Our rehabilitation clinics train people with complete spinal cord injury to stand and walk again.
We need a powered lower-limb walking exoskeleton that one therapist can fit and supervise, 5 units a year.

1. Wearers are 1.60 to 1.80 m tall, weigh up to 80 kg and measure up to 350 mm across the hips. One unit must adjust to all of them.
2. It raises the wearer from a backless stool with a seat 400 mm wide, sits him down again, and walks on level indoor floors.
3. Our gait laboratory asks for a working torque of 65 N m at each hip and 70 N m at each knee.
4. Rising may take 30 s and one step 12 s.
5. If power fails or somebody presses the emergency stop, the legs must hold their position. The stop must be within the therapist's reach.
6. The wearer's feet hang limp, so the toes must be kept clear of the floor in the swing. He wears his own shoes, up to 80 mm wide at the heel, with the ankle joint about 90 mm above the sole.
7. The therapist must be able to set each leg up to 10 degrees outward or 5 degrees inward, and it must stay there. Powered side steps aren't needed.
8. The wearer keeps his balance with two hand canes, supplied with the unit. Each grip must carry 400 N downward.
9. He has no feeling below the injury. Nothing hard may press on hips, legs or back.
10. It runs for two hours on a charge.
11. The complete unit, with power source and canes, weighs no more than 28 kg.
12. It takes commands from the therapist's computer over a serial cable.

The designer's answer:

**From the wearer to the joints**

Body proportions put hip to knee at 0.245 of height and knee to ankle at 0.246. For 1.60 to 1.80 m that is 392 to 441 mm and 394 to 443 mm, so I set the thigh from 390 to 440 mm and the shank from 395 to 445 mm, in 5 mm steps. Sitting and walking need the hip to move from 10 degrees back to 90 forward, and the knee from 0 to 100.

The hardest case isn't walking. It is at the hip with the wearer seated, when 65 N m is wanted at 90 degrees of flexion. In stance I keep the knee at 8 degrees. It then stands 30 mm off the line from hip to ankle, and about 1,000 N of wearer and frame asks for 30 N m.

**A slow leg that must lock**

A motor and gearbox on each joint axis is the obvious drive. But a seated hip turns at only about 1.2 rpm, so a 3,000 rpm motor needs 2,500 to 1, and a brake to hold the leg without power. A linear actuator with a self-locking screw does both jobs. Its 2,500 N locking load is above the 2,000 N at which I cut the motor off, and the standing knee asks for only about 1,000 N of the rod, so I need no brakes in stance.

The lever changes with the angle, so the pin positions decide everything. The hip's rear pin stands at (-78, -59) from the hip axis and its rod pin at (14, 86) from the knee axis. At 90 degrees the lever is (59 x 334 - 78 x 14) / 418 = 44.5 mm. The 1,200 N actuator that suits the knee would give 53 N m there, which is too little. The hips therefore take the same motor geared 44 to 1: 1,500 N x 0.0445 m = 67 N m. That is the least over the whole range. From eye to eye the hip needs 274 to 418 mm, which an actuator of 270 mm closed with 150 mm stroke covers.

The knee needs 375 to 486 mm, so it takes a longer body, 370 mm closed. Its lever is 83 mm at 90 degrees (99 N m), 30 mm at 8 degrees (36 N m) and 21 mm when straight (25 N m). Stance is covered; 70 N m is available only from about 36 degrees of bend. Three pins on each leg have a second hole, so that the strokes still fit at other limb lengths, at the tightest with about 1 mm to spare.

**Two layers of plate**

If each link lay outside the one before, the leg would grow wider at every joint. I alternate two layers instead. Hip bracket, lower thigh plate and ankle plate lie outside; upper thigh plate and shank plate lie inside. All actuator pins then stand on outer plates, and the gear cases pass 4 mm outside the hinge covers.

The bars are 45 mm wide in 6061-T6. An actuator at 2,000 N runs about 54 mm outside the middle of an inner bar and bends it with 108 N m. The grooved section is 10.4 mm thick, so that makes 133 MPa. At the longest shank setting, 10 mm of the shank plate's screw slot lie outside the overlap, and there it is 156 MPa. With the axial force and the in-plane torque added the total stays under 220 MPa, against a yield of 276. That is for a single push: fatigue at the groove roots must be worked out before release.

For the length setting, a row of M6 clearance holes at 5 mm pitch would run together, as each hole is 6.6 mm. I mill 90-degree ribs across the overlapping faces. Sleeves with two set screws press them into mesh, two on the thigh and one on the shank.

The actuator also tilts each hinge, as it runs 40 mm outside the middle of the outer plate: 2,000 N x 40 mm = 80 N m. A plain bush only 10 mm long would carry that on its edges with some 12 kN. I use the bush for radial load only and put a needle thrust bearing on each side of the outer plate, set by a locknut on a 25 mm steel pin. Two 10 mm pins in curved slots stop each hinge 2 degrees beyond its working range.

**Pelvis, back and feet**

Each hip bracket is screwed and dowelled to a wing that turns between two cross plates behind the wearer. At the hip's peak of 195 N m the two dowels, 41 mm apart, take 4.8 kN each, or 168 MPa in shear. An M10 lock screw at 38 mm radius clamps the wing. Tightened to 20 N m it gives about 10 kN, and two faces at a friction of 0.2 hold 150 N m. A second pair of pivot holes, 20 mm further out, serves broad hips. A 10 mm back plate carries the hip torque up to the trunk harness.

The ankle needs no motor. A torsion spring of 4 mm wire gives 71 N mm a degree and is free at 42 degrees toes up. With the foot square it lifts with 3 N m, while foot and shoe ask for about 1 N m. The wearer's own shoe stands in a bent aluminium heel cup.

**Made five at a time**

At this volume tooling for castings or mouldings doesn't pay. The link plates are milled from 12 mm plate, pins turned, sheet parts laser-cut and bent, pads and harness cut and sewn. The cane heads are printed in PA12. Actuators, bearings, battery, switches, buckles, cane tips and cane pins are bought.

**Power and cables**

A mean draw of 80 W for two hours is 160 Wh; the pack holds a 230 Wh battery. The board cuts each hip motor at 4.35 A and each knee at 5.5 A, so 19.7 A at most flows behind a 25 A fuse. The stop switch hangs behind the right thigh and opens the contactor's coil. One 6 mm cable per actuator carries motor and potentiometer leads, with a loop at each actuator for the joint's travel and an in-line plug for service.

**Putting it together**

The pelvis frame comes first. Feet, shanks and thighs are built as groups and hung on the hip brackets, which are screwed to the wings. The actuators then slide on to their pins, with one screw at each eye, so any of them comes off without opening a hinge. Pack and harness follow. The potentiometers are zeroed on the stop pins after the lengths are set.

**Check against the brief**

The model below lacks the brakes in 5, with the parts sized for them, the second stop in 5, the stronger lock in 7, and the longer knee lever in 3, should the laboratory need it. The brakes, the second stop and the lock must be in before its release.

1. Met: limb lengths as above, to within 2.5 mm. Between the hip pads there are 348 mm, or 388 in the outer pivot holes. 80 kg is the design load; to be proved by a load test.
2. Met for the stool's width with the legs set straight: the hip brackets stand 404 mm apart and the hip gear cases 454 mm. The thigh plates' heads reach 82 mm below the hip axes, so the fit on the seat is to be tested. The pack reaches 309 mm behind the hip axes, so a chair with a back won't do, and a wider seat needs a cushion. Slopes and stairs aren't sized. Whether hips and knees can raise him and sit him down isn't shown: their torques at seat height, and the canes' share, have to be worked out.
3. Hip met by calculation, 67 N m at the worst angle, with only 2 N m to spare. Knee missed below about 36 degrees: 25 N m when straight. Stance asks for only 30 N m at 8 degrees, and 70 N m when straight takes a 58 mm lever and a slower step: does the laboratory need it? The controller loads no knee that is bent by less than 8 degrees.
4. Rising time met by calculation, provided that the rated push is enough to raise him: 128 mm of hip stroke at 5.6 mm/s is 23 s. The step isn't certain yet: it moves the hip rod 74 mm, 8.5 s at the unloaded 8.7 mm/s. The hip also waits for the knee, so the whole step takes 11.5 s. The leg's weight and the starts and stops add to that, and must be reckoned in before release. Even for 11.5 s the controller swings the thigh only 26 degrees forward of plumb. With 28 degrees the foot would pass 5 mm higher, but the step would take 12.2 s, just over the limit. To be tested with a wearer.
5. Missed in a deep crouch, met in stance: the screws lock to 2,500 N and the standing knee asks for about 1,000 N. One leg alone isn't held in a deep crouch, so a wearer who tips sideways there could fall. At 90 degrees the knee stands 302 mm off the line from hip to ankle, so 1,000 N of wearer and frame asks for 302 N m, or about 3,600 N of the rod. Each motor needs a power-off brake, and screws, pins and plates must be sized for that load, which adds weight. The brake's torque and the load at the longest limbs have to be worked out first. The stop is behind the right thigh, within reach of a therapist who walks beside the wearer. From a computer further off it isn't; that takes a second stop on the tether.
6. The cup is 90 mm wide inside its lining and 83 mm between the strap rivets, with the ankle axis 91 mm above the insole: met. Toe clearance is to be tested.
7. Range met: 15 degrees out, 10 in. Staying there is missed on one leg: at 10 degrees out the foot stands about 210 mm outside the abduction axis, so 1,000 N asks for 210 N m, and the lock holds 150. Each wing needs a second lock screw.
8. Met by calculation, balance to be tested with a wearer. Wrists hang at 0.485 of height, and cup and shoe add some 35 mm, so mid-grip belongs between 810 and 910 mm. On canes of one height, about 790 mm, a tall wearer would stoop by 120 mm and might fall. Each cane tube therefore slides on a lower one, and a 6 mm pin locks the two at six heights 25 mm apart, from about 790 to 910 mm. 400 N at mid-grip bends the upper tube to 60 MPa, the lower one to 80 MPa and the PA12 sleeve to 24 MPa, and presses on the pin holes with 23 MPa. The tubes yield at 276 MPa, and printed PA12 breaks at some 45.
9. To be tested. Pads cover hips, knees, shanks, ankles, clamps and the back. The lumbar pad covers the whole cross plate, 300 mm wide, and stands 8 mm proud of it; a pad of 130 mm would leave 85 mm of bare plate at each end. The heads of the abduction pins are 2 mm high and lie in pockets under 5.5 mm of foam.
10. Met by calculation for the unit without brakes, 160 of 230 Wh. That leaves the brakes 35 W on average, to be checked when they are chosen.
11. The parts add up to about 25 kg, canes included. The brakes and the stronger parts come on top, and may then add no more than 3 kg. To be weighed.
12. Met for the wiring: serial plug on the board and a wrapped tether. The firmware that obeys the commands is still to be written.

Two clearances are thin. I estimate that the shank bows 3.5 mm at the peak push, out of the 4 mm beside the hinge cover, and that the two actuators of a leg pass by 5 mm at the shortest thigh. The second must be checked with the legs running in the air, the first with the knee pushed against its straight stop at 2,000 N, before anyone wears the unit.

design.py (build123d, millimetres) builds the pieces and their assembly, and ends with product, the parts list, where each made piece names the folder of its shop programs. Its other words: bodies: what moves as one, the first standing still; joins: how the copies of a body hold; joints: a tree, each at 0 in the pose drawn; stops: copies that meet at the end of a range; loops: pins that close a linkage; springs: their two ends; cables: drawn only; order: each copy with the way it comes from, and how far; show: about six seconds of the product at work; bends: pressed aside as the other moves; carries: the load of its use; yearly: how many are made in a year; spec: the ratings, loads, sizes and flows of such a product; drives: what moves each axis; balances: it walks, flies, swims or balances; tolerances: datums, sizes and fits that matter, by piece. Part 1 of 3:

FILE: design.py
"""Lower-limb walking exoskeleton: two plate legs with linear actuators at hip and knee, pelvis frame, harness, pack and canes."""
import math

from build123d import *


# ---------------------------------------------------------------- skeleton and pose
THIGH, SHANK, ANKLE_HEIGHT = 420, 435, 100  # the laps set the thigh from 390 to 440 and the shank from 395 to 445
BRACKET_Y = 212  # outer face of each hip bracket from the middle
PIVOT_Y, WIDE_PIVOT_Y, PIVOT_Z = 80, 100, 36  # abduction axis, from the middle of the hip axis, and its second place for broad hips
PELVIS_TILT, ADDUCTION = 8, 3
THIGH_LEAN = {"right": 12.5, "left": 27}  # forward of plumb
RIGHT_SHANK_LEAN = 34  # back of plumb; the left one follows from both heels being on the floor
HIP_RANGE, KNEE_RANGE, ANKLE_RANGE, ABDUCTION_RANGE = (-10, 90), (0, 100), (-30, 38), (-10, 15)
STOP_OVERRUN = 2  # hip and knee: degrees from the end of the controller's range to the stop pins

# ---------------------------------------------------------------- leg plates (x forward, y up, z outward)
INNER_T, OUTER_T, PLATE_GAP, EDGE = 12, 10, 2, 0.8
BAR_W, HEAD_D, NECK_R = 45, 164, 65
ANKLE_HEAD_D = 150
RIB_PITCH, RIB_DEPTH, RIB_ROOT_R, FIRST_RIB = 5, 2, 1, 135  # the depth is that of the flanks' meeting point
RIB_MESH = 2 * RIB_DEPTH - RIB_PITCH / 2
UPPER_THIGH_END, SHANK_END = 305, 363  # lapped ends
LOWER_THIGH_TOP, ANKLE_PLATE_TOP = 182, 132
LOWER_THIGH_RIBS, ANKLE_PLATE_RIBS = 12, 6  # on the inner face
LAP_SCREW, LAP_WASHER_T, SHANK_LENGTHS = (0, 89), 3, (395, 445)  # on the ankle plate; it comes through a slot in the shank plate
MARK_LINES, MARK_DEPTH = (127, 131), 0.8
DISC_D, DISC_T, DISC_R, DISC_GAP = 80, 11, 2.5, 0.4
HINGE_PIN_D, HINGE_BUSH_D, HINGE_HEAD_T, HINGE_NUT, HINGE_PITCH = 25, 28, 4.5, (38, 7), 1.5  # dry bush 2510 and locknut KM5
THRUST_D, RACE_T, NEEDLE_D, RACE_PLAY = 42, 1, 2, 0.2  # needle thrust cage AXK 2542 between two races AS 2542
JOURNAL_D, PIN_HEAD_D, PIN_HEAD_T, END_PLAY = 16, 22, 2, 0.2  # abduction and ankle pins
STOP_R, STOP_D, STOP_LENGTH, GROOVE_SWELL, SLOT_PLAY = 31, 10, 22, 0.04, 0.6  # two grooved stop pins under each disc
HIP_STOP_ANGLE, KNEE_STOP_ANGLE = 90 + sum(HIP_RANGE) / 2, 90 - sum(KNEE_RANGE) / 2
HIP_REAR_PIN, SECOND_REAR_PIN = (-78, -59), (-48, -65)  # on the bracket, from the hip axis
HIP_ROD_PIN, KNEE_REAR_PIN = (14, 86), (-19, 81)  # on the thigh, from the knee axis
SHORT_THIGH_PIN = (26, 54)
KNEE_ROD_PIN, SHORT_SHANK_PIN = (-31, 30), (-34, -10)  # on the ankle plate, from the ankle axis
SMALL_HOLE_D = 3
ANKLE_HOLES = [(-66, 0), (66, 0), (-13, 24), (13, -24), (28, 5)]
BRACKET_OUTLINE = [(-149, -17, 12), (-88, -78, 90), (-16, -93, 36), (41, -24, 42), (41, 62, 42), (-2, 78, 80), (-44, 105, 22), (-104, 86, 90), (-147, 86, 5)]
# The bracket's lower arm is widened round the rear pin's two holes
BRACKET_WINDOW = [(-132, 5, 4.5), (-119, 5, 14), (-78, -30, 90), (-52, -61, 20), (-35, -32, 10), (-43, 0, 40), (-30, 26, 6), (-31, 46, 25), (-48, 62, 40), (-57, 91, 4.5), (-98, 60, 60), (-132, 58, 4.5)]
Z_UPPER_THIGH = -OUTER_T - PLATE_GAP - INNER_T  # inner faces, from the bracket's outer face
Z_LOWER_THIGH = Z_UPPER_THIGH + INNER_T
Z_SHANK = Z_LOWER_THIGH - PLATE_GAP - INNER_T
Z_ANKLE_PLATE = Z_SHANK + INNER_T

# ---------------------------------------------------------------- length clamps, under the straps
CLAMP_L, CLAMP_SIDE, CLAMP_FACE, CLAMP_BACK, CLAMP_R = 22, 7, 4, 9, 4
CLAMP_W, CLAMP_H, CLAMP_RELIEF, CLAMP_SCREW_X = BAR_W + 0.4, INNER_T + OUTER_T + RIB_MESH + 0.4, 6.5, 15
THIGH_CLAMPS, SHANK_CLAMP = (241, 264), SHANK - ANKLE_PLATE_TOP  # upper edges, below hip and knee

# ---------------------------------------------------------------- actuator pins
EYE_D, EYE_W, EYE_PLAY, EYE_WASHER_T = 10, 18, 0.8, 1.2
CROWN_D, CROWN_L, CROWN_END_D, PIN_FILLET = 9.85, 4, 9.2, 0.8  # the journal is crowned, so that an eye rocks 2 degrees on it as the leg bows
PIN_D, PIN_COLLAR_D, PIN_COLLAR_T, PIN_FLATS, PIN_ROOT_R = 14, 24, 5, 22, 2.5
PIN_THREAD, PIN_PITCH, PIN_THREAD_L, PIN_SCREW_DEPTH = 12, 1.25, 12.4, 11
PIN_RELIEF_D, PIN_RELIEF_L = 10.2, 2.5  # the relief lies in a washer, so the thread fills the plate
REAR_PIN_REACH = 35  # plate to the actuator's axis: the gear case stays clear of the disc as the leg bows
ROD_PIN_REACH = REAR_PIN_REACH + PLATE_GAP

# ---------------------------------------------------------------- ankle and foot
ANKLE_STOP_R, ANKLE_STOP_D, ANKLE_SLOT_ANGLE = 18, 6, 152
ANKLE_STOP_ANGLE = ANKLE_SLOT_ANGLE - sum(ANKLE_RANGE) / 2
ANKLE_BAR_ANGLE, ANKLE_BAR_L, ANKLE_BAR_W, ANKLE_BAR_T, ANKLE_BAR_LIFT, ANKLE_BAR_SPAN, ANKLE_BAR_SCREW, ANKLE_BAR_R = 62, 78, 14, 5, 4, 46, 30, 2
ANKLE_BAR_FOOT = 18  # under the middle screw
ANKLE_BAR_GAP, ANKLE_BAR_GAP_PITCH = (ANKLE_BAR_SPAN - ANKLE_BAR_FOOT) / 2, (ANKLE_BAR_SPAN + ANKLE_BAR_FOOT) / 2
BUSH_D, BUSH_L, BUSH_PRESS, ANKLE_SEAT_D, ANKLE_WASHER_T = 20, 16, 0.04, 12, 1
HUB_D, HUB_L, HUB_RECESS_D, HUB_SCREW_R, HUB_SCREW_ANGLES = 48, 22, 24, 18, (45, 135, 225, 315)
Z_HUB = Z_ANKLE_PLATE - ANKLE_WASHER_T - HUB_L
CUP_T, CUP_R, CUP_W, CUP_REAR, CUP_FRONT, CUP_TOP, TREAD_T, INSOLE_T = 4, 4, 104, -80, 58, -36, 3, 2
CUP_FLOOR = TREAD_T - ANKLE_HEIGHT
CUP_WALL_FOOT = CUP_FLOOR + CUP_T + CUP_R
CUP_INNER_WALL = [(CUP_REAR, CUP_WALL_FOOT, 0), (CUP_FRONT, CUP_WALL_FOOT, 0), (CUP_FRONT, -80, 4), (18, -73, 60), (-22, CUP_TOP, 20), (CUP_REAR, CUP_TOP, 4)]
CUP_OUTER_WALL = [*CUP_INNER_WALL[:3], (36, -66, 30), (25, 26, 24), (-25, 26, 24), (-32, CUP_TOP, 12), CUP_INNER_WALL[-1]]
CUP_RIVET, RIVET_HOLE = (-34, -48), 4.1
CUP_LINING, LINING_T = [(26, -12, 4), (22, 24, 20), (-23, 24, 20), (-29, -34, 4)], 6  # over the ankle bone
# The toe spring gives 71 N mm a degree: 3 N m with the foot square to the shank, three times what foot and shoe weigh
SPRING_WIRE, SPRING_R, SPRING_PITCH, SPRING_WRAP, SPRING_FREE = 4, 28, 4.4, 1296, 42  # degrees of coil with the foot square; toes up at which it is free
SPRING_FROM, SPRING_Z, SPRING_LEG, SPRING_ARM, SPRING_PIN_DEPTH = -30, 3.4, 34, 28, 7  # where it leaves the hub for the cup; the pins bear on its legs at the arm
SPRING_POST_D, SPRING_POST_L, SPRING_PIN_L = 7.1, 12, 16  # a self-clinching standoff in the cup, a grooved pin in the plate

# ---------------------------------------------------------------- pads and leg straps
KNEE_PAD_D, KNEE_RING_T, KNEE_PAD_T, PAD_RING_BORE = 174, 10, 25, 44
HIP_PAD_D, HIP_RING_T, HIP_PAD_T, CLAMP_PAD, CLAMP_PAD_T = 130, 8, 6, (58, 22, 3), 8
PAD_T, SHANK_PAD_W, SHANK_PAD_FROM, SHANK_PAD_R, SHANK_PAD_GAP, ANKLE_PAD_D, ANKLE_PAD_BORE = 20, 70, 90, 6, 3, 154, 104
# The shank pad clears the clamp of the shortest shank; the filler that butts on it comes off with its hook tape for shanks under 435
SHANK_PAD_TO, FILLER_PAD_TO = (length - ANKLE_PLATE_TOP - SHANK_PAD_GAP for length in (SHANK_LENGTHS[0], SHANK))
WEB_T, LAP_GAP = 2, 0.2
THIGH_TAIL, SHANK_TAIL, STRAP_TIP = 60, 150, 4  # degrees of hook and loop round the limb
THIGH_STRAP_W, THIGH_STRAP_AT, THIGH_GIRTH = 50, 239, (-8, -115, 70)  # the limb: centre and radius, from the strap's outer run
CALF_STRAP_W, CALF_STRAP_AT, CALF_GIRTH = 26, 122, (-6, -90, 56)
SHIN_STRAP_W, SHIN_GIRTH = 32, (0, -91, 46)
FOOT_STRAP_W, FOOT_STRAP_RISE, FOOT_STRAP_REACH, FOOT_STRAP_TAIL = 14, 24, 64, 9
HEEL_STRAP_RISE, HEEL_STRAP_REACH = 35, 6
BUCKLE, BUCKLE_AT, BUCKLE_BARS, BUCKLE_TAILS = (36, 20, 6), 45, 30, (40, 18)  # from the inner rivet; the tails are drawn through it to tighten the strap
WAIST_TAB, SHOULDER_TAB, PULL_TAB, BELT_CLOSURE = (54, 42), (34, 38), (14, 20), (112, 132, 30)

# ---------------------------------------------------------------- pelvis frame (x forward, z up, from the hip axis)
WING_X, WING_T, WING_R, WING_L = -139, 16, 50, BRACKET_Y - OUTER_T - PIVOT_Y
WING_NOTCH, WING_NOTCH_DEPTH, WING_NOTCH_R = (33, 56), 18, 6
WING_SCREWS, WING_SCREW_DEPTH, WING_DOWELS, WING_DOWEL_DEPTH = (8, 76), 17, (23, 64), 10
CROSS_T, FRICTION_T, CLEVIS_PLAY, LOCK_R, LOCK_D = 8, 1, 0.3, 38, 10
PIVOT_PLAY, THICK_WASHER_T, LOCK_SCREW_L = 0.4, 4, 25
SPACER_W, SPACER_T, SPACER_R, SPACER_WINDOW = 52, WING_T + 2 * FRICTION_T + CLEVIS_PLAY, 5, (36, 46, 8)
SPACER_SCREWS = [(x, y) for y in (-38, 38) for x in (-16, 16)]
SPACER_DOWELS = [(0, -38), (0, 38)]
X_REAR_PLATE = WING_X - WING_T / 2 - FRICTION_T - CROSS_T
X_FRONT_PLATE = X_REAR_PLATE + CROSS_T + SPACER_T
BACK_T, BACK_SLOT_W, BACK_SLOTS = 10, 24, [(140, 90), (265, 100)]
BACK_OUTLINE = [(-66, -50, 8), (66, -50, 8), (66, 90, 40), (36, 220, 200), (44, 380, 20), (-44, 380, 20), (-36, 220, 200), (-66, 90, 40)]
POSTS, POST_L, POST_STUD, POST_THREAD = [(x, y) for y in (-4, 40) for x in (-45, 45)], 35, 8, 14
LUMBAR_T, LUMBAR_POCKET = 8, (PIN_HEAD_D + 2, PIN_HEAD_T + 0.5)  # width and depth over the abduction pins' heads

# ---------------------------------------------------------------- harness
PANEL_T = 4  # spacer fabric
PANEL_HALF = [(62, 104, 12), (62, 205, 25), (127, 222, 14), (127, 268, 14), (66, 300, 30), (66, 350, 30), (122, 375, 14), (122, 432, 14), (0, 415, 120)]
BELT_T, BELT_BACK, BELT_FRONT, BELT_HALF, BELT_R, BELT_Z, BELT_W = 3, X_REAR_PLATE + PANEL_T, 82, 141, 82, 116, 134
SHOULDER_Y, SHOULDER_W, SHOULDER_T, SHOULDER_FROM = 105, 28, 3, 385
SHOULDER_STEPS = [40, (83, 180), 40, (68, 61), 182]  # over the shoulder and back under the arm
PANEL_SLOT_Z, PANEL_SLOT = 247, (31, 12)
KEEPER_W, KEEPER_SPAN, KEEPER_FOOT, KEEPER_R, KEEPER_ANGLE, KEEPERS = 30, 88, 16, 4, 45, (236, 370)
PELVIC_FROM, PELVIC_R, PELVIC_END = 96, 10, -2
PELVIC_EDGES = [(-200, 62, 80), (-150, 86, 102), (-100, 94, 132), (-58, 110, 152)]  # x, lower and upper edge

# ---------------------------------------------------------------- pack (x across, y up, z rearward from its front face)
PACK_W, PACK_H, PACK_R, PACK_Z, CLOTH_T, GUSSET_W, ZIP_W, LID_H, LID_R = 300, 236, 28, 32, 2, 82, 6, 20, 16
X_PACK = X_REAR_PLATE - BACK_T - POST_L + CLOTH_T  # the posts pass through the cloth and bear on the tray
PACK_POSTS = [(x, y + PIVOT_Z - PACK_Z) for x, y in POSTS]
TRAY_W, TRAY_T, TRAY_R, TRAY_TOP, TRAY_SHELF = 240, 2, 2, 110, 84
TRAY_FLOOR = CLOTH_T - PACK_H / 2
GLANDS, GLAND_HOLE, CLOTH_HOLE = [(x, y) for x in (100, -100) for y in (-84, -56)], 12.2, 22
TETHER_AT, MAIN_SWITCH_AT, JACK_AT = (98, 46), (-98, 62), (-98, 30)  # on the shelf: x, z
MAIN_SWITCH_HOLE, JACK_HOLE, SHELF_WINDOW, SHELF_WINDOW_R = (19.2, 12.9), 8.2, (28, 56), 5
BATTERY, BATTERY_PAD, BATTERY_PAD_T, BATTERY_PAD_FREE = (136, 102, 76), (130, 84), 4, 6  # the foam is squeezed by a third
HOLDER_T, HOLDER_FOOT, HOLDER_LIP, HOLDER_EAR = 1.5, 22, 40, (50, 30)
HOLDER_W = BATTERY[0] + 0.6 - 2 * HOLDER_T
BOARD, BOARD_Y, PCB_T, BOARD_LIFT, STANDOFF_D = (200, 90), 63, 1.6, 10, 4.2
BOARD_HOLES = [(x, y) for y in (-40, 40) for x in (-95, 0, 95)]
MOTOR_PLUGS = {"right hip": (72, -33), "right knee": (28, -33), "left knee": (-28, -33), "left hip": (-72, -33)}
SUPPLY_PLUG, SWITCH_PLUG, STOP_PLUG, TETHER_PLUG = (-88, 22), (-68, 36), (80, 36), (90, 18)

# ---------------------------------------------------------------- bought linear actuators (origin in the rear eye, rod toward -z, motor toward -x)
STROKE, CLOSED = {"hip": 150, "knee": 250}, {"hip": 270, "knee": 370}  # closed: from eye to eye
CASE_W, CASE_FRONT, CASE_R, CASE_EDGE, LUG_L, LUG_R, LUG_CHAMFER = 40, 22, 7, 1.5, 20, 4, 2
CASE_TOP, CASE_SEAMS, CASE_BOTTOM, SEAM = -13, (-27, -73), -81, 0.6
COVER_SCREWS, COVER_SINK = [(15.5, -13.5), (15.5, 13.5), (-50, 0)], (8, 3)
GROMMET_X, GROMMET_Y, GROMMET_Z, GROMMET_L, CABLE_D = -51, 9, -32, 17, 6
MOTOR_X, MOTOR_D, MOTOR_L = -36, 36, 71
TUBE_R, TUBE_FRONT, TUBE_CORNER, TUBE_SCREW_IN, CAP_T = 15, 22, 3, 6, 12
ROD_D, ROD_PLAY, ROD_EYE_END, ROD_FROM = 20, 0.3, 10, -83
CAP_END = {kind: ROD_EYE_END + 1 - length for kind, length in CLOSED.items()}
TIE_MOUNT, TUBE_MOUNTS, CASE_MOUNT, SIDE_MOUNT = (16, 16, 4), (-180, -148, -116), -61, (-22, -72)  # on the hip actuators

# ---------------------------------------------------------------- canes
CANE_D, CANE_WALL, CANE_L, TIP_FLOOR, TIP_D, TIP_H = 25.4, 1.47, 770, 12, 48, 58
CANE_LOWER_D, CANE_TUBE_L, CANE_LOWER_L = 22.2, 500, 490  # drawn tubes of 1 and 7/8 inch slide in each other
CANE_PIN_D, CANE_PIN_L, CANE_PIN_RISE, CANE_SETTINGS, CANE_PITCH = 6, 35, 30, 6, 25
CANE_SLEEVE_D, CANE_SLEEVE_L, CANE_COLLAR_D, CANE_STUB_D, CANE_STUB_L, CANE_STUB_LEAN = 31, 72, 37, 29, 62, 12
CANE_SOCKET_TOP = 14  # below the grip's axis
GRIP_RISE, GRIP_FROM, GRIP_L, GRIP_D, GRIP_CORE_D = 10, 22, 145, 34, 25
GRIP_WASHER, GRIP_SEAMS = (33, 25.3, 1.5), (123, 133)
STRETCH = 0.7  # of the rubber tip and grip on their seats
CANE_STEP = 400  # the wearer sets each cane forward
CANES = [((337, -161), (-5, 1.5), 52), ((347, 398), (-7, 7), -38)]  # foot, lean forward and to the right, heading of the grip

BASE = (Align.CENTER, Align.CENTER, Align.MIN)
TOP = (Align.CENTER, Align.CENTER, Align.MAX)
UP, DOWN = (0, 0, 1), (0, 0, -1)
PITCH = {3: 0.5, 4: 0.7, 5: 0.8, 6: 1, 8: 1.25, 10: 1.5}
CLEAR = {3: 3.4, 4: 4.5, 5: 5.5, 6: 6.6, 8: 9, 10: 11}
SINK = 2.24  # head of ISO 10642, in diameters
LEAD_IN, SMALL_LEAD_IN, REAM_STOCK, REAM_RUN_OUT = 0.5, 0.3, 0.2, 0.6


# ================================================================ drawing aids
def polar(r, angle):
    return r * math.cos(math.radians(angle)), r * math.sin(math.radians(angle))


def rounded(corners):
    """A polygon of (x, y, corner radius)."""
    turn = sum(a[0] * b[1] - a[1] * b[0] for a, b in zip(corners, corners[1:] + corners[:1]))
    with BuildSketch() as s:
        Polygon(*[c[:2] for c in (corners if turn > 0 else corners[::-1])], align=None)
        for x, y, r in corners:
            if r:
                fillet(s.vertices().sort_by_distance((x, y, 0))[0], r)
    return s.sketch


def curved_slot(r, middle, sweep, pin):
    """A slot about the origin whose ends stop a pin after sweep degrees."""
    half = sweep / 2 - math.degrees(SLOT_PLAY / 2 / r)
    with BuildSketch() as s:
        SlotArc(Edge.make_three_point_arc(*(polar(r, middle + k * half) for k in (-1, 0, 1))), pin + SLOT_PLAY)
    return s.sketch


def hole(at, d, depth, way=DOWN):
    add(Solid.make_cylinder(d / 2, depth, Plane(at, z_dir=way)), mode=Mode.SUBTRACT)


def lead_in(d):
    return LEAD_IN if d > 10 else SMALL_LEAD_IN


def mouth(at, d, way=DOWN):
    add(Solid.make_cone(d / 2 + lead_in(d), d / 2, lead_in(d), Plane(at, z_dir=way)), mode=Mode.SUBTRACT)


def seat(at, d, depth, way=DOWN):
    """A reamed or bored hole with its lead-in."""
    hole(at, d, depth, way)
    mouth(at, d, way)


def dowel_seat(at, d, depth, way=DOWN):
    """A blind reamed hole, drilled a little deeper."""
    hole(at, d - REAM_STOCK, depth + REAM_RUN_OUT, way)
    seat(at, d, depth, way)


def tapped(at, size, depth, way=DOWN):
    """A blind thread, drilled three pitches deeper."""
    hole(at, size - PITCH[size], depth + 3 * PITCH[size], way)
    hole(at, size, depth, way)


def countersunk(at, size, depth, way=DOWN):
    hole(at, CLEAR[size], depth, way)
    add(Solid.make_cone(SINK * size / 2, size / 2, (SINK - 1) * size / 2, Plane(at, z_dir=way)), mode=Mode.SUBTRACT)


def half_section(corners):
    """The half section of a round piece, from (diameter, z) or (diameter, z, corner radius)."""
    return Plane.XZ * rounded([(c[0] / 2, c[1], c[2] if len(c) > 2 else 0) for c in corners])


def turned(corners):
    with BuildPart() as p:
        revolve(half_section(corners), Axis.Z)
    return p.part


def flat(sketch, thickness):
    with BuildPart() as p:
        extrude(sketch, thickness, dir=UP)
    return p.part


def ring(outside, inside, length):
    with BuildPart() as p:
        Cylinder(outside / 2, length, align=BASE)
        Cylinder(inside / 2, length, align=BASE, mode=Mode.SUBTRACT)
    return p.part


def other_hand(part):
    with BuildPart() as p:
        add(part)
        mirror(about=Plane.YZ, mode=Mode.REPLACE)
    return p.part


def band(path, thickness):
    """The edge view of a bent strip. path: start, heading, then lengths and (inside radius, degrees) bends; the strip lies to the right."""
    at, heading, steps = Vector(path[0]), path[1], path[2]
    right = lambda h: Vector(polar(1, h - 90))
    left_side, right_side, first = [], [], (at, at + right(heading) * thickness)
    for step in steps:
        if isinstance(step, tuple):
            r = step[0] if step[1] > 0 else -step[0] - thickness
            centre, headings = at - right(heading) * r, [heading + step[1] * k / 2 for k in range(3)]
            for side, radius in ((left_side, r), (right_side, r + thickness)):
                side.append(Edge.make_three_point_arc(*(centre + right(h) * radius for h in headings)))
            heading = headings[-1]
            at = centre + right(heading) * r
        else:
            end = at + Vector(polar(step, heading))
            left_side.append(Edge.make_line(at, end))
            right_side.append(Edge.make_line(at + right(heading) * thickness, end + right(heading) * thickness))
            at = end
    return Face(Wire([*left_side, Edge.make_line(at, at + right(heading) * thickness), *right_side, Edge.make_line(*first)]))


def wrap(circles, thickness, lap, tail=0):
    """The path of a strap anticlockwise round (x, y, radius) circles, lapped on itself between the last and the first, and for tail degrees round the first."""
    runs = []
    for a, b in zip(circles[-1:] + circles[:-1], circles):
        far = math.dist(a[:2], b[:2])
        runs.append((math.degrees(math.atan2(b[1] - a[1], b[0] - a[0]) - math.asin((b[2] - a[2]) / far)), math.sqrt(far ** 2 - (b[2] - a[2]) ** 2)))
    turns = [(b[0] - a[0]) % 360 for a, b in zip(runs, runs[1:] + runs[:1])]
    heading, run = runs[0]
    spare = (run - lap) / 2
    start = Vector(circles[-1][:2]) + Vector(polar(circles[-1][2], heading - 90)) + Vector(polar(spare, heading))
    lengths = [run - spare, *(r[1] for r in runs[1:])]
    step_out = (thickness + LAP_GAP) / math.sin(math.radians(turns[-1]))
    lengths[-1] += step_out
    steps = [s for length, c, turn in zip(lengths, circles, turns) for s in (length, (c[2], turn))]
    lead = step_out * math.cos(math.radians(turns[-1]))
    closure = [run - lead, (circles[0][2] + thickness + LAP_GAP, tail), STRAP_TIP] if tail else [spare + lap - lead]
    return (start.X, start.Y), heading, [*steps, *closure]


# ================================================================ leg plates
def link_outline(head, reach):
    """A round head that blends into a bar, up (reach > 0) or down."""
    with BuildSketch() as s:
        Circle(head / 2)
        with Locations((0, reach / 2)):
            Rectangle(BAR_W, abs(reach))
        fillet([v for v in s.vertices() if abs(abs(v.X) - BAR_W / 2) < 0.01 and abs(v.Y) < head / 2], NECK_R)
    return s.sketch


def grooves(places, z, depth, way, root=0):
    """Cuts 90 degree grooves across a face at height z; way is +1 into a lower face, -1 into an upper one."""
    vee = Plane.YZ.offset(-BAR_W) * rounded([(-depth - 1, z - way, 0), (depth + 1, z - way, 0), (0, z + way * depth, root)])
    for some in (places[::2], places[1::2]):
        extrude([(Pos(0, y, 0) * vee).face() for y in some], 2 * BAR_W, dir=(1, 0, 0), mode=Mode.SUBTRACT)


def outer_grooves(end):
    """They run right to the plate's end, where a half groove takes the outer plate's rib on long thighs."""
    return [-y for y in range(FIRST_RIB, end + 1, RIB_PITCH)]


def inner_grooves(top, ribs):
    return [top + RIB_PITCH / 2 - top % RIB_PITCH - k * RIB_PITCH for k in range(ribs + 1)]


HIP_STOPS, KNEE_STOPS, STOP_PINS = ([polar(STOP_R, angle + k) for k in (0, 180)] for angle in (HIP_STOP_ANGLE, KNEE_STOP_ANGLE, 0))


def hinge_slots():
    """Hip and knee have the same sweep."""
    return [curved_slot(STOP_R, middle, HIP_RANGE[1] - HIP_RANGE[0] + 2 * STOP_OVERRUN, STOP_D) for middle in (90, 270)]


THRUST_T = 2 * RACE_T + NEEDLE_D
THRUST_SEAT = THRUST_D + RACE_PLAY, THRUST_T - PLATE_GAP


def inner_link(end):
    """Inner plate: takes the hinge pin, a thrust bearing and the stop slots, ribbed outside for the length setting."""
    with BuildPart() as p:
        extrude(link_outline(HEAD_D, -end), INNER_T)
        chamfer(p.faces().sort_by(Axis.Z)[-1].edges(), EDGE)
        grooves(outer_grooves(end), INNER_T, RIB_DEPTH, -1, RIB_ROOT_R)
        seat((0, 0, INNER_T), *THRUST_SEAT)
        seat((0, 0, 0), HINGE_PIN_D, INNER_T, UP)
        mouth((0, 0, INNER_T - THRUST_SEAT[1]), HINGE_PIN_D)
        for slot in hinge_slots():
            extrude(slot, INNER_T, dir=UP, mode=Mode.SUBTRACT)
    return p.part


def outer_link(head, top, ribs):
    """Outer plate: its ribs stand proud of the inner face and mesh with those of the inner plate."""
    places = inner_grooves(top, ribs)
    with BuildPart() as p:
        extrude(Pos(0, 0, -RIB_MESH) * link_outline(head, top), OUTER_T + RIB_MESH)
        chamfer(p.faces().sort_by(Axis.Z)[-1].edges(), EDGE)
        with Locations((0, places[-1], 0)):
            Box(2 * head, 2 * head, RIB_MESH, align=(Align.CENTER, Align.MAX, Align.MAX), mode=Mode.SUBTRACT)
        grooves(places, -RIB_MESH, RIB_DEPTH, 1, RIB_ROOT_R)
    return p.part


def make_upper_thigh_plate():
    return inner_link(UPPER_THIGH_END)


def lap_slot():
    with BuildSketch() as s:
        with Locations((0, LAP_SCREW[1] - sum(SHANK_LENGTHS) / 2)):
            SlotCenterToCenter(SHANK_LENGTHS[1] - SHANK_LENGTHS[0], CLEAR[6], rotation=90)
    return s.sketch


def make_shank_plate():
    with BuildPart() as p:
        add(inner_link(SHANK_END))
        extrude(lap_slot(), INNER_T, dir=UP, mode=Mode.SUBTRACT)
    return p.part


def make_right_lower_thigh_plate():
    with BuildPart() as p:
        add(outer_link(HEAD_D, LOWER_THIGH_TOP, LOWER_THIGH_RIBS))
        grooves(MARK_LINES, OUTER_T, MARK_DEPTH, -1)
        seat((0, 0, OUTER_T), HINGE_BUSH_D, OUTER_T)
        for at in KNEE_STOPS:
            seat((*at, OUTER_T), STOP_D, OUTER_T)
        for at in (HIP_ROD_PIN, SHORT_THIGH_PIN, KNEE_REAR_PIN):
            hole((*at, OUTER_T), PIN_THREAD, OUTER_T + RIB_MESH)
    return p.part


def make_left_lower_thigh_plate():
    return other_hand(make_right_lower_thigh_plate())


def ankle_slots():
    return [curved_slot(ANKLE_STOP_R, ANKLE_SLOT_ANGLE + k, ANKLE_RANGE[1] - ANKLE_RANGE[0], ANKLE_STOP_D) for k in (0, 180)]


ANKLE_BAR_HOLES = [polar(k * ANKLE_BAR_SCREW, ANKLE_BAR_ANGLE) for k in (-1, 1)]


def spring_pin(tangent, along, d):
    """Where a pin bears on the outside of a leg that leaves the toe spring's coil at that angle."""
    return tuple(Vector(SPRING_R + (SPRING_WIRE + d) / 2, along).rotate(Axis.Z, tangent))[:2]


CUP_POST, SPRING_PIN = spring_pin(SPRING_FROM, -SPRING_ARM, SPRING_POST_D), spring_pin(SPRING_FROM + SPRING_WRAP, SPRING_ARM, ANKLE_STOP_D + GROOVE_SWELL)


def make_right_ankle_plate():
    with BuildPart() as p:
        add(outer_link(ANKLE_HEAD_D, ANKLE_PLATE_TOP, ANKLE_PLATE_RIBS))
        for slot in ankle_slots():
            extrude(slot, OUTER_T, dir=UP, mode=Mode.SUBTRACT)
        seat((0, 0, 0), ANKLE_SEAT_D, OUTER_T, UP)
        dowel_seat((*SPRING_PIN, 0), ANKLE_STOP_D, SPRING_PIN_DEPTH, UP)
        for places, d in (([KNEE_ROD_PIN, SHORT_SHANK_PIN], PIN_THREAD), ([LAP_SCREW], 6), (ANKLE_BAR_HOLES, 5), (ANKLE_HOLES, SMALL_HOLE_D)):
            for at in places:
                hole((*at, OUTER_T), d, OUTER_T)
    return p.part


def make_left_ankle_plate():
    return other_hand(make_right_ankle_plate())


BRACKET_DOWEL_DEPTH = 7


def make_right_hip_bracket():
    with BuildPart() as p:
        extrude(rounded(BRACKET_OUTLINE), OUTER_T)
        extrude(rounded(BRACKET_WINDOW), OUTER_T, mode=Mode.SUBTRACT)
        chamfer(p.faces().sort_by(Axis.Z)[-1].edges(), EDGE)
        seat((0, 0, OUTER_T), HINGE_BUSH_D, OUTER_T)
        for at in HIP_STOPS:
            seat((*at, OUTER_T), STOP_D, OUTER_T)
        for at in (HIP_REAR_PIN, SECOND_REAR_PIN):
            hole((*at, OUTER_T), PIN_THREAD, OUTER_T)
        for y in WING_SCREWS:
            hole((WING_X, y, OUTER_T), CLEAR[6], OUTER_T)
        for y in WING_DOWELS:
            dowel_seat((WING_X, y, 0), 6, BRACKET_DOWEL_DEPTH, UP)
    return p.part


def make_left_hip_bracket():
    return other_hand(make_right_hip_bracket())


def clamp_outline():
    with BuildSketch() as s:
        with Locations((0, (CLAMP_FACE - CLAMP_H - CLAMP_BACK) / 2)):
            RectangleRounded(CLAMP_W + 2 * CLAMP_SIDE, CLAMP_FACE + CLAMP_H + CLAMP_BACK, CLAMP_R)
        with Locations((0, -CLAMP_H / 2)):
            Rectangle(CLAMP_W, CLAMP_H, mode=Mode.SUBTRACT)
            with GridLocations(CLAMP_W, CLAMP_H - CLAMP_RELIEF, 2, 2):
                Circle(CLAMP_RELIEF / 2, mode=Mode.SUBTRACT)
    return s.sketch


def make_length_clamp():
    """A sleeve round a ribbed lap; two set screws press the plates into mesh."""
    with BuildPart() as p:
        extrude(clamp_outline(), CLAMP_L)
        for x in (-CLAMP_SCREW_X, CLAMP_SCREW_X):
            hole((x, -CLAMP_H, CLAMP_L / 2), 6, CLAMP_BACK, (0, -1, 0))
    return p.part


# ================================================================ hinges and pins
# A hip or knee: the outer plate turns on a dry bush between two needle thrust bearings, which take the tilt of the offset actuator.
# The locknut preloads them against the steel head of the pin; the disc only covers it. Heights are from the inner plate's inner face.
RUN_FIT = 0.04
Z_OUTER_PLATE = INNER_T + PLATE_GAP
Z_THRUST = INNER_T - THRUST_SEAT[1], Z_OUTER_PLATE + OUTER_T
Z_HINGE_HEAD = Z_THRUST[1] + THRUST_T
HINGE_TOP, HINGE_TAIL, DISC_TOP = Z_HINGE_HEAD + HINGE_HEAD_T, -HINGE_NUT[1] - 1, Z_THRUST[1] + DISC_T
HINGE_THREAD_END, HINGE_BORE, HINGE_SINK_D, SPANNER_HOLES, SPANNER_HOLE = 2, (14, 20), 14, [(-16, 0), (16, 0)], (4, 2.5)
DISC_RECESS_D, DISC_HOLE_D = THRUST_D + 0.4, 13.5
HINGE_JOURNAL_D = HINGE_PIN_D - RUN_FIT  # the crests of its thread too
HINGE_PIN_SECTION = [(0, HINGE_TAIL), (HINGE_PIN_D - 2, HINGE_TAIL), (HINGE_JOURNAL_D, HINGE_TAIL + 1), (HINGE_JOURNAL_D, Z_HINGE_HEAD), (THRUST_D, Z_HINGE_HEAD),
                     (THRUST_D, HINGE_TOP - LEAD_IN), (THRUST_D - 2 * LEAD_IN, HINGE_TOP), (0, HINGE_TOP)]


def make_hinge_pin():
    """M25x1.5 for the locknut, M8 for the disc, and two holes for a pin spanner."""
    with BuildPart() as p:
        revolve(half_section(HINGE_PIN_SECTION), Axis.Z)
        hole((0, 0, HINGE_TAIL), *HINGE_BORE, UP)
        with Locations((0, 0, HINGE_TAIL + HINGE_BORE[1])):
            Cone(HINGE_BORE[0] / 2, 0, HINGE_BORE[0] / 2 * math.tan(math.radians(20)), align=BASE, mode=Mode.SUBTRACT)
        hole((0, 0, HINGE_TOP), 8, HINGE_TOP - HINGE_TAIL)
        with Locations((0, 0, HINGE_TOP)):
            Cone(0, HINGE_SINK_D / 2, HINGE_SINK_D / 2, align=TOP, mode=Mode.SUBTRACT)
        for at in SPANNER_HOLES:
            hole((*at, HINGE_TOP), *SPANNER_HOLE)
    return p.part


def make_hinge_disc():
    """Covers the pin's head, the outer thrust bearing and the stop pins."""
    low = Z_THRUST[1] + DISC_GAP
    return turned([(DISC_RECESS_D + 2 * LEAD_IN, low), (DISC_D, low), (DISC_D, DISC_TOP, DISC_R), (SINK * 8, DISC_TOP), (DISC_HOLE_D, DISC_TOP - (SINK * 8 - DISC_HOLE_D) / 2),
                   (DISC_HOLE_D, HINGE_TOP), (DISC_RECESS_D, HINGE_TOP), (DISC_RECESS_D, low + LEAD_IN)])


def thrust_washer_outline(outside, bore, pins, pin_d):
    with BuildSketch() as s:
        Circle(outside / 2)
        Circle(bore / 2, mode=Mode.SUBTRACT)
        with Locations(*pins):
            Circle(pin_d / 2, mode=Mode.SUBTRACT)
    return s.sketch


def make_ankle_washer():
    return flat(thrust_washer_outline(HUB_D, JOURNAL_D + 0.5, HUB_STOPS, ANKLE_STOP_D + 0.5), ANKLE_WASHER_T)


def make_friction_washer():
    return flat(thrust_washer_outline(2 * WING_R - 2, JOURNAL_D + 0.5, [(LOCK_R, 0)], CLEAR[LOCK_D]), FRICTION_T)


def headed_pin(steps):
    """A pin on a flat head, from (diameter, end) steps; the tip has a lead-in."""
    corners, z = [(0, -PIN_HEAD_T), (PIN_HEAD_D - 2 * LEAD_IN, -PIN_HEAD_T), (PIN_HEAD_D, LEAD_IN - PIN_HEAD_T), (PIN_HEAD_D, 0)], 0
    for d, end in steps:
        corners += [(d, z), (d, end)]
        z = end
    return corners[:-1] + [(d, z - LEAD_IN), (d - 2 * LEAD_IN, z), (0, z)]


ABDUCTION_PIN_L, ABDUCTION_PIN_THREAD = 2 * CROSS_T + SPACER_T + PIVOT_PLAY, 17


def make_abduction_pin():
    """Longer than the clevis is wide: its screw seats on the pin and leaves the wing free."""
    with BuildPart() as p:
        revolve(half_section(headed_pin([(JOURNAL_D - RUN_FIT, ABDUCTION_PIN_L)])), Axis.Z)
        tapped((0, 0, ABDUCTION_PIN_L), 8, ABDUCTION_PIN_THREAD)
    return p.part


ANKLE_JOURNAL = BUSH_L + ANKLE_WASHER_T + END_PLAY
ANKLE_PIN_L, ANKLE_PIN_THREAD = ANKLE_JOURNAL + OUTER_T - 0.3, 10


def make_ankle_pin():
    with BuildPart() as p:
        revolve(half_section(headed_pin([(JOURNAL_D - RUN_FIT, ANKLE_JOURNAL), (ANKLE_SEAT_D - RUN_FIT, ANKLE_PIN_L)])), Axis.Z)
        tapped((0, 0, ANKLE_PIN_L), 5, ANKLE_PIN_THREAD)
    return p.part


def pin_end(reach):
    return reach - PIN_RELIEF_L + EYE_W / 2 + EYE_PLAY / 2


def actuator_pin_section(reach):
    shoulder, middle, end = pin_end(reach) - EYE_W - EYE_PLAY, reach - PIN_RELIEF_L, pin_end(reach)
    run_in = (PIN_THREAD - PIN_RELIEF_D) / 2 / math.tan(math.radians(30))
    return [(0, -PIN_THREAD_L), (PIN_THREAD - 2, -PIN_THREAD_L), (PIN_THREAD, 1 - PIN_THREAD_L), (PIN_THREAD, -PIN_RELIEF_L), (PIN_RELIEF_D, run_in - PIN_RELIEF_L), (PIN_RELIEF_D, 0, PIN_FILLET),
            (PIN_COLLAR_D, 0), (PIN_COLLAR_D, PIN_COLLAR_T), (PIN_D, PIN_COLLAR_T, PIN_ROOT_R), (PIN_D, shoulder), (CROWN_END_D, shoulder, PIN_FILLET),
            (CROWN_D, middle - CROWN_L / 2), (CROWN_D, middle + CROWN_L / 2), (CROWN_END_D, end - SMALL_LEAD_IN), (CROWN_END_D - 2 * SMALL_LEAD_IN, end), (0, end)]


def actuator_pin(reach):
    """Screwed into an outer plate with thread lock at 45 N m; carries an actuator's eye at reach from it."""
    with BuildPart() as p:
        revolve(half_section(actuator_pin_section(reach)), Axis.Z)
        with GridLocations(0, PIN_FLATS + 4, 1, 2):
            Box(PIN_COLLAR_D, 4, PIN_COLLAR_T, align=BASE, mode=Mode.SUBTRACT)
        tapped((0, 0, pin_end(reach)), 5, PIN_SCREW_DEPTH)
    return p.part


def make_rear_eye_pin():
    return actuator_pin(REAR_PIN_REACH)


def make_rod_eye_pin():
    return actuator_pin(ROD_PIN_REACH)


# ================================================================ ankle and foot
HUB_SCREWS = [polar(HUB_SCREW_R, a) for a in HUB_SCREW_ANGLES]
CUP_SCREWS = [polar(HUB_SCREW_R, a + ANKLE_STOP_ANGLE) for a in HUB_SCREW_ANGLES]
HUB_STOPS = [(-ANKLE_STOP_R, 0), (ANKLE_STOP_R, 0)]
HUB_STOP_DEPTH, ANKLE_STOP_L, HUB_SCREW_DEPTH = 11, 20, 11
HUB_SECTION = [(HUB_RECESS_D, 0), (HUB_D, 0), (HUB_D, HUB_L), (BUSH_D + 2 * LEAD_IN, HUB_L), (BUSH_D, HUB_L - LEAD_IN), (BUSH_D, HUB_L - BUSH_L), (HUB_RECESS_D, HUB_L - BUSH_L)]


def make_ankle_hub():
    with BuildPart() as p:
        revolve(half_section(HUB_SECTION), Axis.Z)
        for at in HUB_SCREWS:
            tapped((*at, 0), 5, HUB_SCREW_DEPTH, UP)
        for at in HUB_STOPS:
            dowel_seat((*at, HUB_L), ANKLE_STOP_D, HUB_STOP_DEPTH)
    return p.part


def make_ankle_bar():
    """Stands on the ankle plate on three feet; its middle screw draws the ankle pin home."""
    top = ANKLE_BAR_LIFT + ANKLE_BAR_T
    with BuildPart() as p:
        with BuildSketch():
            RectangleRounded(ANKLE_BAR_L, ANKLE_BAR_W, ANKLE_BAR_R)
        extrude(amount=top)
        with GridLocations(ANKLE_BAR_GAP_PITCH, 0, 2, 1):
            Box(ANKLE_BAR_GAP, ANKLE_BAR_W, ANKLE_BAR_LIFT, align=BASE, mode=Mode.SUBTRACT)
        for x in (-ANKLE_BAR_SCREW, 0, ANKLE_BAR_SCREW):
            countersunk((x, 0, top), 5, top)
    return p.part


CUP_BEND = CUP_T + CUP_R
CUP_BACK_W, CUP_BACK_H = CUP_W - 2 * CUP_BEND - 1, CUP_TOP - CUP_WALL_FOOT


def make_right_heel_cup():
    """One sheet: floor, a tall outer wall on the ankle hub, a low inner wall and a back."""
    with BuildPart() as p:
        floor = band(((CUP_T, CUP_WALL_FOOT), -90, [(CUP_R, 90), CUP_W - 2 * CUP_BEND, (CUP_R, 90)]), CUP_T)
        extrude(Plane((CUP_REAR, 0, 0), x_dir=(0, 0, -1), z_dir=(1, 0, 0)) * floor, CUP_FRONT - CUP_REAR, dir=(1, 0, 0))
        extrude(rounded(CUP_OUTER_WALL), CUP_T, dir=DOWN)
        extrude(Pos(0, 0, -CUP_W) * rounded(CUP_INNER_WALL), CUP_T, dir=UP)
        back = band(((CUP_REAR - CUP_R, CUP_TOP), -90, [CUP_BACK_H, (CUP_R, 90)]), CUP_T)
        extrude(Pos(0, 0, -(CUP_W + CUP_BACK_W) / 2) * back, CUP_BACK_W, dir=UP)
        for at in CUP_SCREWS:
            countersunk((*at, -CUP_T), 5, CUP_T, UP)
        hole((*CUP_POST, 0), SPRING_POST_D, CUP_T)
        hole((*CUP_RIVET, 0), RIVET_HOLE, CUP_W)
    return p.part


def make_left_heel_cup():
    return other_hand(make_right_heel_cup())


def make_cup_lining():
    return flat(rounded(CUP_LINING), LINING_T)


def spring_wire(dorsiflexion):
    """The toe spring's centre line round the hub: the leg on the cup, the coil, the leg on the ankle plate."""
    coil = Rot(0, 0, SPRING_FROM) * Helix(SPRING_PITCH, SPRING_PITCH * (SPRING_WRAP - dorsiflexion) / 360, SPRING_R, center=(0, 0, SPRING_Z)).edge()
    first, last = (Vector(polar(SPRING_LEG, SPRING_FROM + 90 + turn)) for turn in (0, SPRING_WRAP - dorsiflexion))
    return Edge.make_line(coil @ 0 - first, coil @ 0), coil, Edge.make_line(coil @ 1, coil @ 1 + last)


def toe_spring(dorsiflexion):
    """Lifts the toes of a limp foot; it winds tighter as they drop."""
    with BuildPart() as p:
        first, coil, last = spring_wire(dorsiflexion)
        for edge, heading in ((first, first % 0), (coil, first % 0), (last, last % 0)):
            sweep(Plane(edge @ 0, z_dir=heading) * Face(Wire.make_circle(SPRING_WIRE / 2)), edge, is_frenet=True)
    return p.part


def make_right_toe_spring():
    return toe_spring(RIGHT.dorsiflexion)


def make_left_toe_spring():
    return other_hand(toe_spring(LEFT.dorsiflexion))


def sole(thickness):
    with BuildPart() as p:
        with BuildSketch():
            RectangleRounded(CUP_FRONT - CUP_REAR, CUP_W - 2 * CUP_BEND, 4)
        extrude(amount=thickness)
    return p.part


def make_tread():
    return sole(TREAD_T)


def make_insole():
    return sole(INSOLE_T)


# ================================================================ pads and straps
def round_pad(d, thickness):
    with BuildPart() as p:
        Cylinder(d / 2, thickness, align=BASE)
    return p.part


def make_knee_pad_ring():
    return ring(KNEE_PAD_D, PAD_RING_BORE, KNEE_RING_T)


def make_knee_pad():
    return round_pad(KNEE_PAD_D, KNEE_PAD_T)


def make_hip_pad_ring():
    return ring(HIP_PAD_D, PAD_RING_BORE, HIP_RING_T)


def make_hip_pad():
    return round_pad(HIP_PAD_D, HIP_PAD_T)


def make_clamp_pad():
    return pad(CLAMP_PAD, CLAMP_PAD_T)


def shank_padding(top, top_r, bottom, bottom_r):
    w = SHANK_PAD_W / 2
    return flat(rounded([(-w, -bottom, bottom_r), (w, -bottom, bottom_r), (w, -top, top_r), (-w, -top, top_r)]), PAD_T)

def make_shank_pad():
    return shank_padding(SHANK_PAD_FROM, SHANK_PAD_R, SHANK_PAD_TO, 0)


def make_filler_pad():
    return shank_padding(SHANK_PAD_TO, 0, FILLER_PAD_TO, SHANK_PAD_R)


def make_ankle_pad():
    with BuildPart() as p:
        with BuildSketch() as s:
            Circle(ANKLE_PAD_D / 2)
            Circle(ANKLE_PAD_BORE / 2, mode=Mode.SUBTRACT)
            Rectangle(BAR_W + 3, ANKLE_PAD_D, align=(Align.CENTER, Align.MIN), mode=Mode.SUBTRACT)
        extrude(amount=PAD_T)
    return p.part


def round_clamp(limb, lap, tail):
    x = CLAMP_W / 2 + CLAMP_SIDE - CLAMP_R
    return wrap([limb, (x, -CLAMP_R, CLAMP_R), (-x, -CLAMP_R, CLAMP_R)], WEB_T, lap, tail)


THIGH_STRAP = round_clamp(THIGH_GIRTH, 50, THIGH_TAIL)
SHIN_STRAP = round_clamp(SHIN_GIRTH, 40, SHANK_TAIL)
CALF_STRAP = wrap([CALF_GIRTH, (SHANK_PAD_W / 2, -INNER_T - 3, 4), (BAR_W / 2, -4, 4), (-BAR_W / 2, -4, 4), (-SHANK_PAD_W / 2, -INNER_T - 3, 4)], WEB_T, 40, SHANK_TAIL)
FOOT_STRAP_R = CUP_W / 2 - CUP_T - WEB_T
BUCKLE_BAR_R = WEB_T
FOOT_STRAP = ((-FOOT_STRAP_TAIL, FOOT_STRAP_R + WEB_T), 0,
              [FOOT_STRAP_TAIL + FOOT_STRAP_REACH, (FOOT_STRAP_R, -180), FOOT_STRAP_REACH - BUCKLE_AT - BUCKLE_BARS / 2, (BUCKLE_BAR_R, 180), BUCKLE_TAILS[0]])
BUCKLE_STRAP = ((-FOOT_STRAP_TAIL, -FOOT_STRAP_R), 0, [FOOT_STRAP_TAIL + BUCKLE_AT - BUCKLE_BARS / 2, (BUCKLE_BAR_R, -180), BUCKLE_TAILS[1]])
HEEL_STRAP = ((-FOOT_STRAP_TAIL, WEB_T - FOOT_STRAP_R), 0, [FOOT_STRAP_TAIL + HEEL_STRAP_REACH, (FOOT_STRAP_R - WEB_T, 180), FOOT_STRAP_TAIL + HEEL_STRAP_REACH])
BELT = wrap([(x, y, BELT_R - BELT_T) for x, y in ((BELT_FRONT - BELT_R, BELT_HALF - BELT_R), (BELT_BACK + BELT_R, BELT_HALF - BELT_R), (BELT_BACK + BELT_R, BELT_R - BELT_HALF), (BELT_FRONT - BELT_R, BELT_R - BELT_HALF))], BELT_T, 96)
SHOULDER_STRAP = ((-BELT_BACK - SHOULDER_T, SHOULDER_FROM), 90, SHOULDER_STEPS)


def make_thigh_strap():
    return flat(band(THIGH_STRAP, WEB_T), THIGH_STRAP_W)


def make_calf_strap():
    return flat(band(CALF_STRAP, WEB_T), CALF_STRAP_W)


def make_shin_strap():
    return flat(band(SHIN_STRAP, WEB_T), SHIN_STRAP_W)


def riveted_strap(path):
    with BuildPart() as p:
        extrude(band(path, WEB_T), FOOT_STRAP_W, dir=UP)
        hole((0, -CUP_W / 2, FOOT_STRAP_W / 2), RIVET_HOLE, CUP_W, (0, 1, 0))
    return p.part


def make_foot_strap():
    """From the outer rivet over the instep and back through the buckle."""
    return riveted_strap(FOOT_STRAP)


def make_buckle_strap():
    return riveted_strap(BUCKLE_STRAP)


def make_heel_strap():
    return riveted_strap(HEEL_STRAP)


def make_torso_belt():
    return flat(band(BELT, BELT_T), BELT_W)


def make_shoulder_strap():
    return flat(band(SHOULDER_STRAP, SHOULDER_T), SHOULDER_W)


PELVIC_STRAP = ((X_PACK + WEB_T, -PELVIC_FROM), -90, [BELT_HALF - PELVIC_FROM - PELVIC_R, (PELVIC_R, 90), PELVIC_END - X_PACK - WEB_T - PELVIC_R])
PELVIC_BEND_END = X_PACK + WEB_T + PELVIC_R
PELVIC_SIDE = [(X_PACK, *PELVIC_EDGES[0][1:]), (PELVIC_BEND_END, *PELVIC_EDGES[0][1:]), *PELVIC_EDGES[1:], (PELVIC_END, *PELVIC_EDGES[-1][1:])]


def make_right_pelvic_strap():
    """From the pack's front over the hip wing to the side of the belt."""
    with BuildPart() as p:
        extrude(band(PELVIC_STRAP, WEB_T), BELT_Z + BELT_W, dir=UP)
        side = rounded([(x, low, 0) for x, low, _ in PELVIC_SIDE] + [(x, high, 0) for x, _, high in PELVIC_SIDE[::-1]])
        extrude(Plane.XZ * side, BRACKET_Y, dir=(0, -1, 0), mode=Mode.INTERSECT)
    return p.part


def make_left_pelvic_strap():
    return other_hand(make_right_pelvic_strap())


def tab(length, width):
    return flat(rounded([(0, -width / 2, 2), (length, -width / 2, width * 0.45), (length, width / 2, width * 0.45), (0, width / 2, 2)]), WEB_T)


def make_waist_tab():
    return tab(*WAIST_TAB)


def make_shoulder_tab():
    return tab(*SHOULDER_TAB)


def make_pull_tab():
    return tab(*PULL_TAB)


def make_belt_closure():
    """The hook panel on the belt's outer end."""
    length, half, r = BELT_CLOSURE[0], BELT_CLOSURE[1] / 2, BELT_CLOSURE[2]
    return flat(rounded([(-length / 2, -half, 2), (length / 2, -half, r), (length / 2, half, r), (-length / 2, half, 2)]), WEB_T)


def make_back_panel():
    with BuildPart() as p:
        extrude(rounded(PANEL_HALF + [(-x, y, r) for x, y, r in PANEL_HALF[-2::-1]]), PANEL_T)
        with BuildSketch():
            with Locations((-SHOULDER_Y, PANEL_SLOT_Z), (SHOULDER_Y, PANEL_SLOT_Z)):
                RectangleRounded(*PANEL_SLOT, 2)
        extrude(amount=PANEL_T, mode=Mode.SUBTRACT)
    return p.part


KEEPER_BEND_RUN, KEEPER_BEND_RISE = (2 * KEEPER_R + WEB_T) * math.sin(math.radians(KEEPER_ANGLE)), (2 * KEEPER_R + WEB_T) * (1 - math.cos(math.radians(KEEPER_ANGLE)))
KEEPER_SLOPE = (BACK_T - KEEPER_BEND_RISE) / math.sin(math.radians(KEEPER_ANGLE))
KEEPER_HALF = [KEEPER_FOOT, (KEEPER_R, KEEPER_ANGLE), KEEPER_SLOPE, (KEEPER_R, -KEEPER_ANGLE)]
KEEPER = ((-KEEPER_SPAN / 2 - polar(KEEPER_SLOPE, KEEPER_ANGLE)[0] - KEEPER_BEND_RUN - KEEPER_FOOT, WEB_T), 0, [*KEEPER_HALF, KEEPER_SPAN, *KEEPER_HALF[::-1]])


def make_plate_keeper():
    """Webbing round the back plate: the hips pull the trunk upright through it."""
    return flat(band(KEEPER, WEB_T), KEEPER_W)


def pad(size, thickness):
    with BuildPart() as p:
        with BuildSketch():
            RectangleRounded(*size)
        extrude(amount=thickness)
    return p.part


def make_lumbar_pad():
    """Covers the whole front cross plate; its pockets take the abduction pins' heads in either pair of pivot holes."""
    middle = (PIVOT_Y + WIDE_PIVOT_Y) / 2
    with BuildPart() as p:
        extrude(cross_outline(), LUMBAR_T)
        with BuildSketch():
            with Locations((-middle, 0), (middle, 0)):
                SlotCenterToCenter(WIDE_PIVOT_Y - PIVOT_Y, LUMBAR_POCKET[0])
        extrude(amount=LUMBAR_POCKET[1], mode=Mode.SUBTRACT)
    return p.part


# ================================================================ pelvis frame
def wing_outline():
    low, high = (z - PIVOT_Z for z in WING_NOTCH)
    inside = WING_L - WING_NOTCH_DEPTH
    with BuildSketch() as s:
        add(rounded([(0, -WING_R, 0), (WING_L, -WING_R, 0), (WING_L, low, 0), (inside, low, WING_NOTCH_R), (inside, high, WING_NOTCH_R), (WING_L, high, 0), (WING_L, WING_R, 0), (0, WING_R, 0)]))
        Circle(WING_R)
    return s.sketch


def make_hip_wing():
    """Turns on the abduction pin and carries a hip bracket on its two lugs."""
    with BuildPart() as p:
        extrude(wing_outline(), WING_T)
        seat((0, 0, WING_T), BUSH_D, WING_T)
        mouth((0, 0, 0), BUSH_D, UP)
        hole((LOCK_R, 0, WING_T), LOCK_D, WING_T)
        for z in WING_SCREWS:
            tapped((WING_L, z - PIVOT_Z, WING_T / 2), 6, WING_SCREW_DEPTH, (-1, 0, 0))
        for z in WING_DOWELS:
            dowel_seat((WING_L, z - PIVOT_Z, WING_T / 2), 6, WING_DOWEL_DEPTH, (-1, 0, 0))
    return p.part


PIVOT_HOLES = [(side * y, 0) for side in (-1, 1) for y in (PIVOT_Y, WIDE_PIVOT_Y)]


def cross_outline():
    with BuildSketch() as s:
        SlotCenterToCenter(2 * WIDE_PIVOT_Y, 2 * WING_R)
    return s.sketch


def cross_plate():
    with BuildPart() as p:
        extrude(cross_outline(), CROSS_T)
        for at in PIVOT_HOLES:
            seat((*at, CROSS_T), JOURNAL_D, CROSS_T)
        for at in SPACER_DOWELS:
            seat((*at, CROSS_T), 6, CROSS_T)
    return p.part


def make_front_cross_plate():
    with BuildPart() as p:
        add(cross_plate())
        for at in SPACER_SCREWS:
            countersunk((*at, CROSS_T), 6, CROSS_T)
    return p.part


def lock_slots():
    middle, sweep = sum(ABDUCTION_RANGE) / 2, ABDUCTION_RANGE[1] - ABDUCTION_RANGE[0]
    return [Pos(x, y) * curved_slot(LOCK_R, middle if x > 0 else 180 - middle, sweep, LOCK_D) for x, y in PIVOT_HOLES]


def make_rear_cross_plate():
    """The lock screws pass through its curved slots, whose ends stop the abduction."""
    with BuildPart() as p:
        add(cross_plate())
        for slot in lock_slots():
            extrude(slot, CROSS_T, dir=UP, mode=Mode.SUBTRACT)
        for at in SPACER_SCREWS:
            hole((*at, CROSS_T), CLEAR[6], CROSS_T)
    return p.part


def make_spacer_block():
    with BuildPart() as p:
        with BuildSketch():
            RectangleRounded(SPACER_W, 2 * WING_R, SPACER_R)
            RectangleRounded(*SPACER_WINDOW, mode=Mode.SUBTRACT)
        extrude(amount=SPACER_T)
        for at in SPACER_SCREWS:
            hole((*at, 0), 6, SPACER_T, UP)
        for at in SPACER_DOWELS:
            seat((*at, 0), 6, SPACER_T, UP)
    return p.part


def back_outline():
    with BuildSketch() as s:
        add(rounded(BACK_OUTLINE))
        for y, length in BACK_SLOTS:
            with Locations((0, y)):
                SlotOverall(length, BACK_SLOT_W, rotation=90, mode=Mode.SUBTRACT)
    return s.sketch
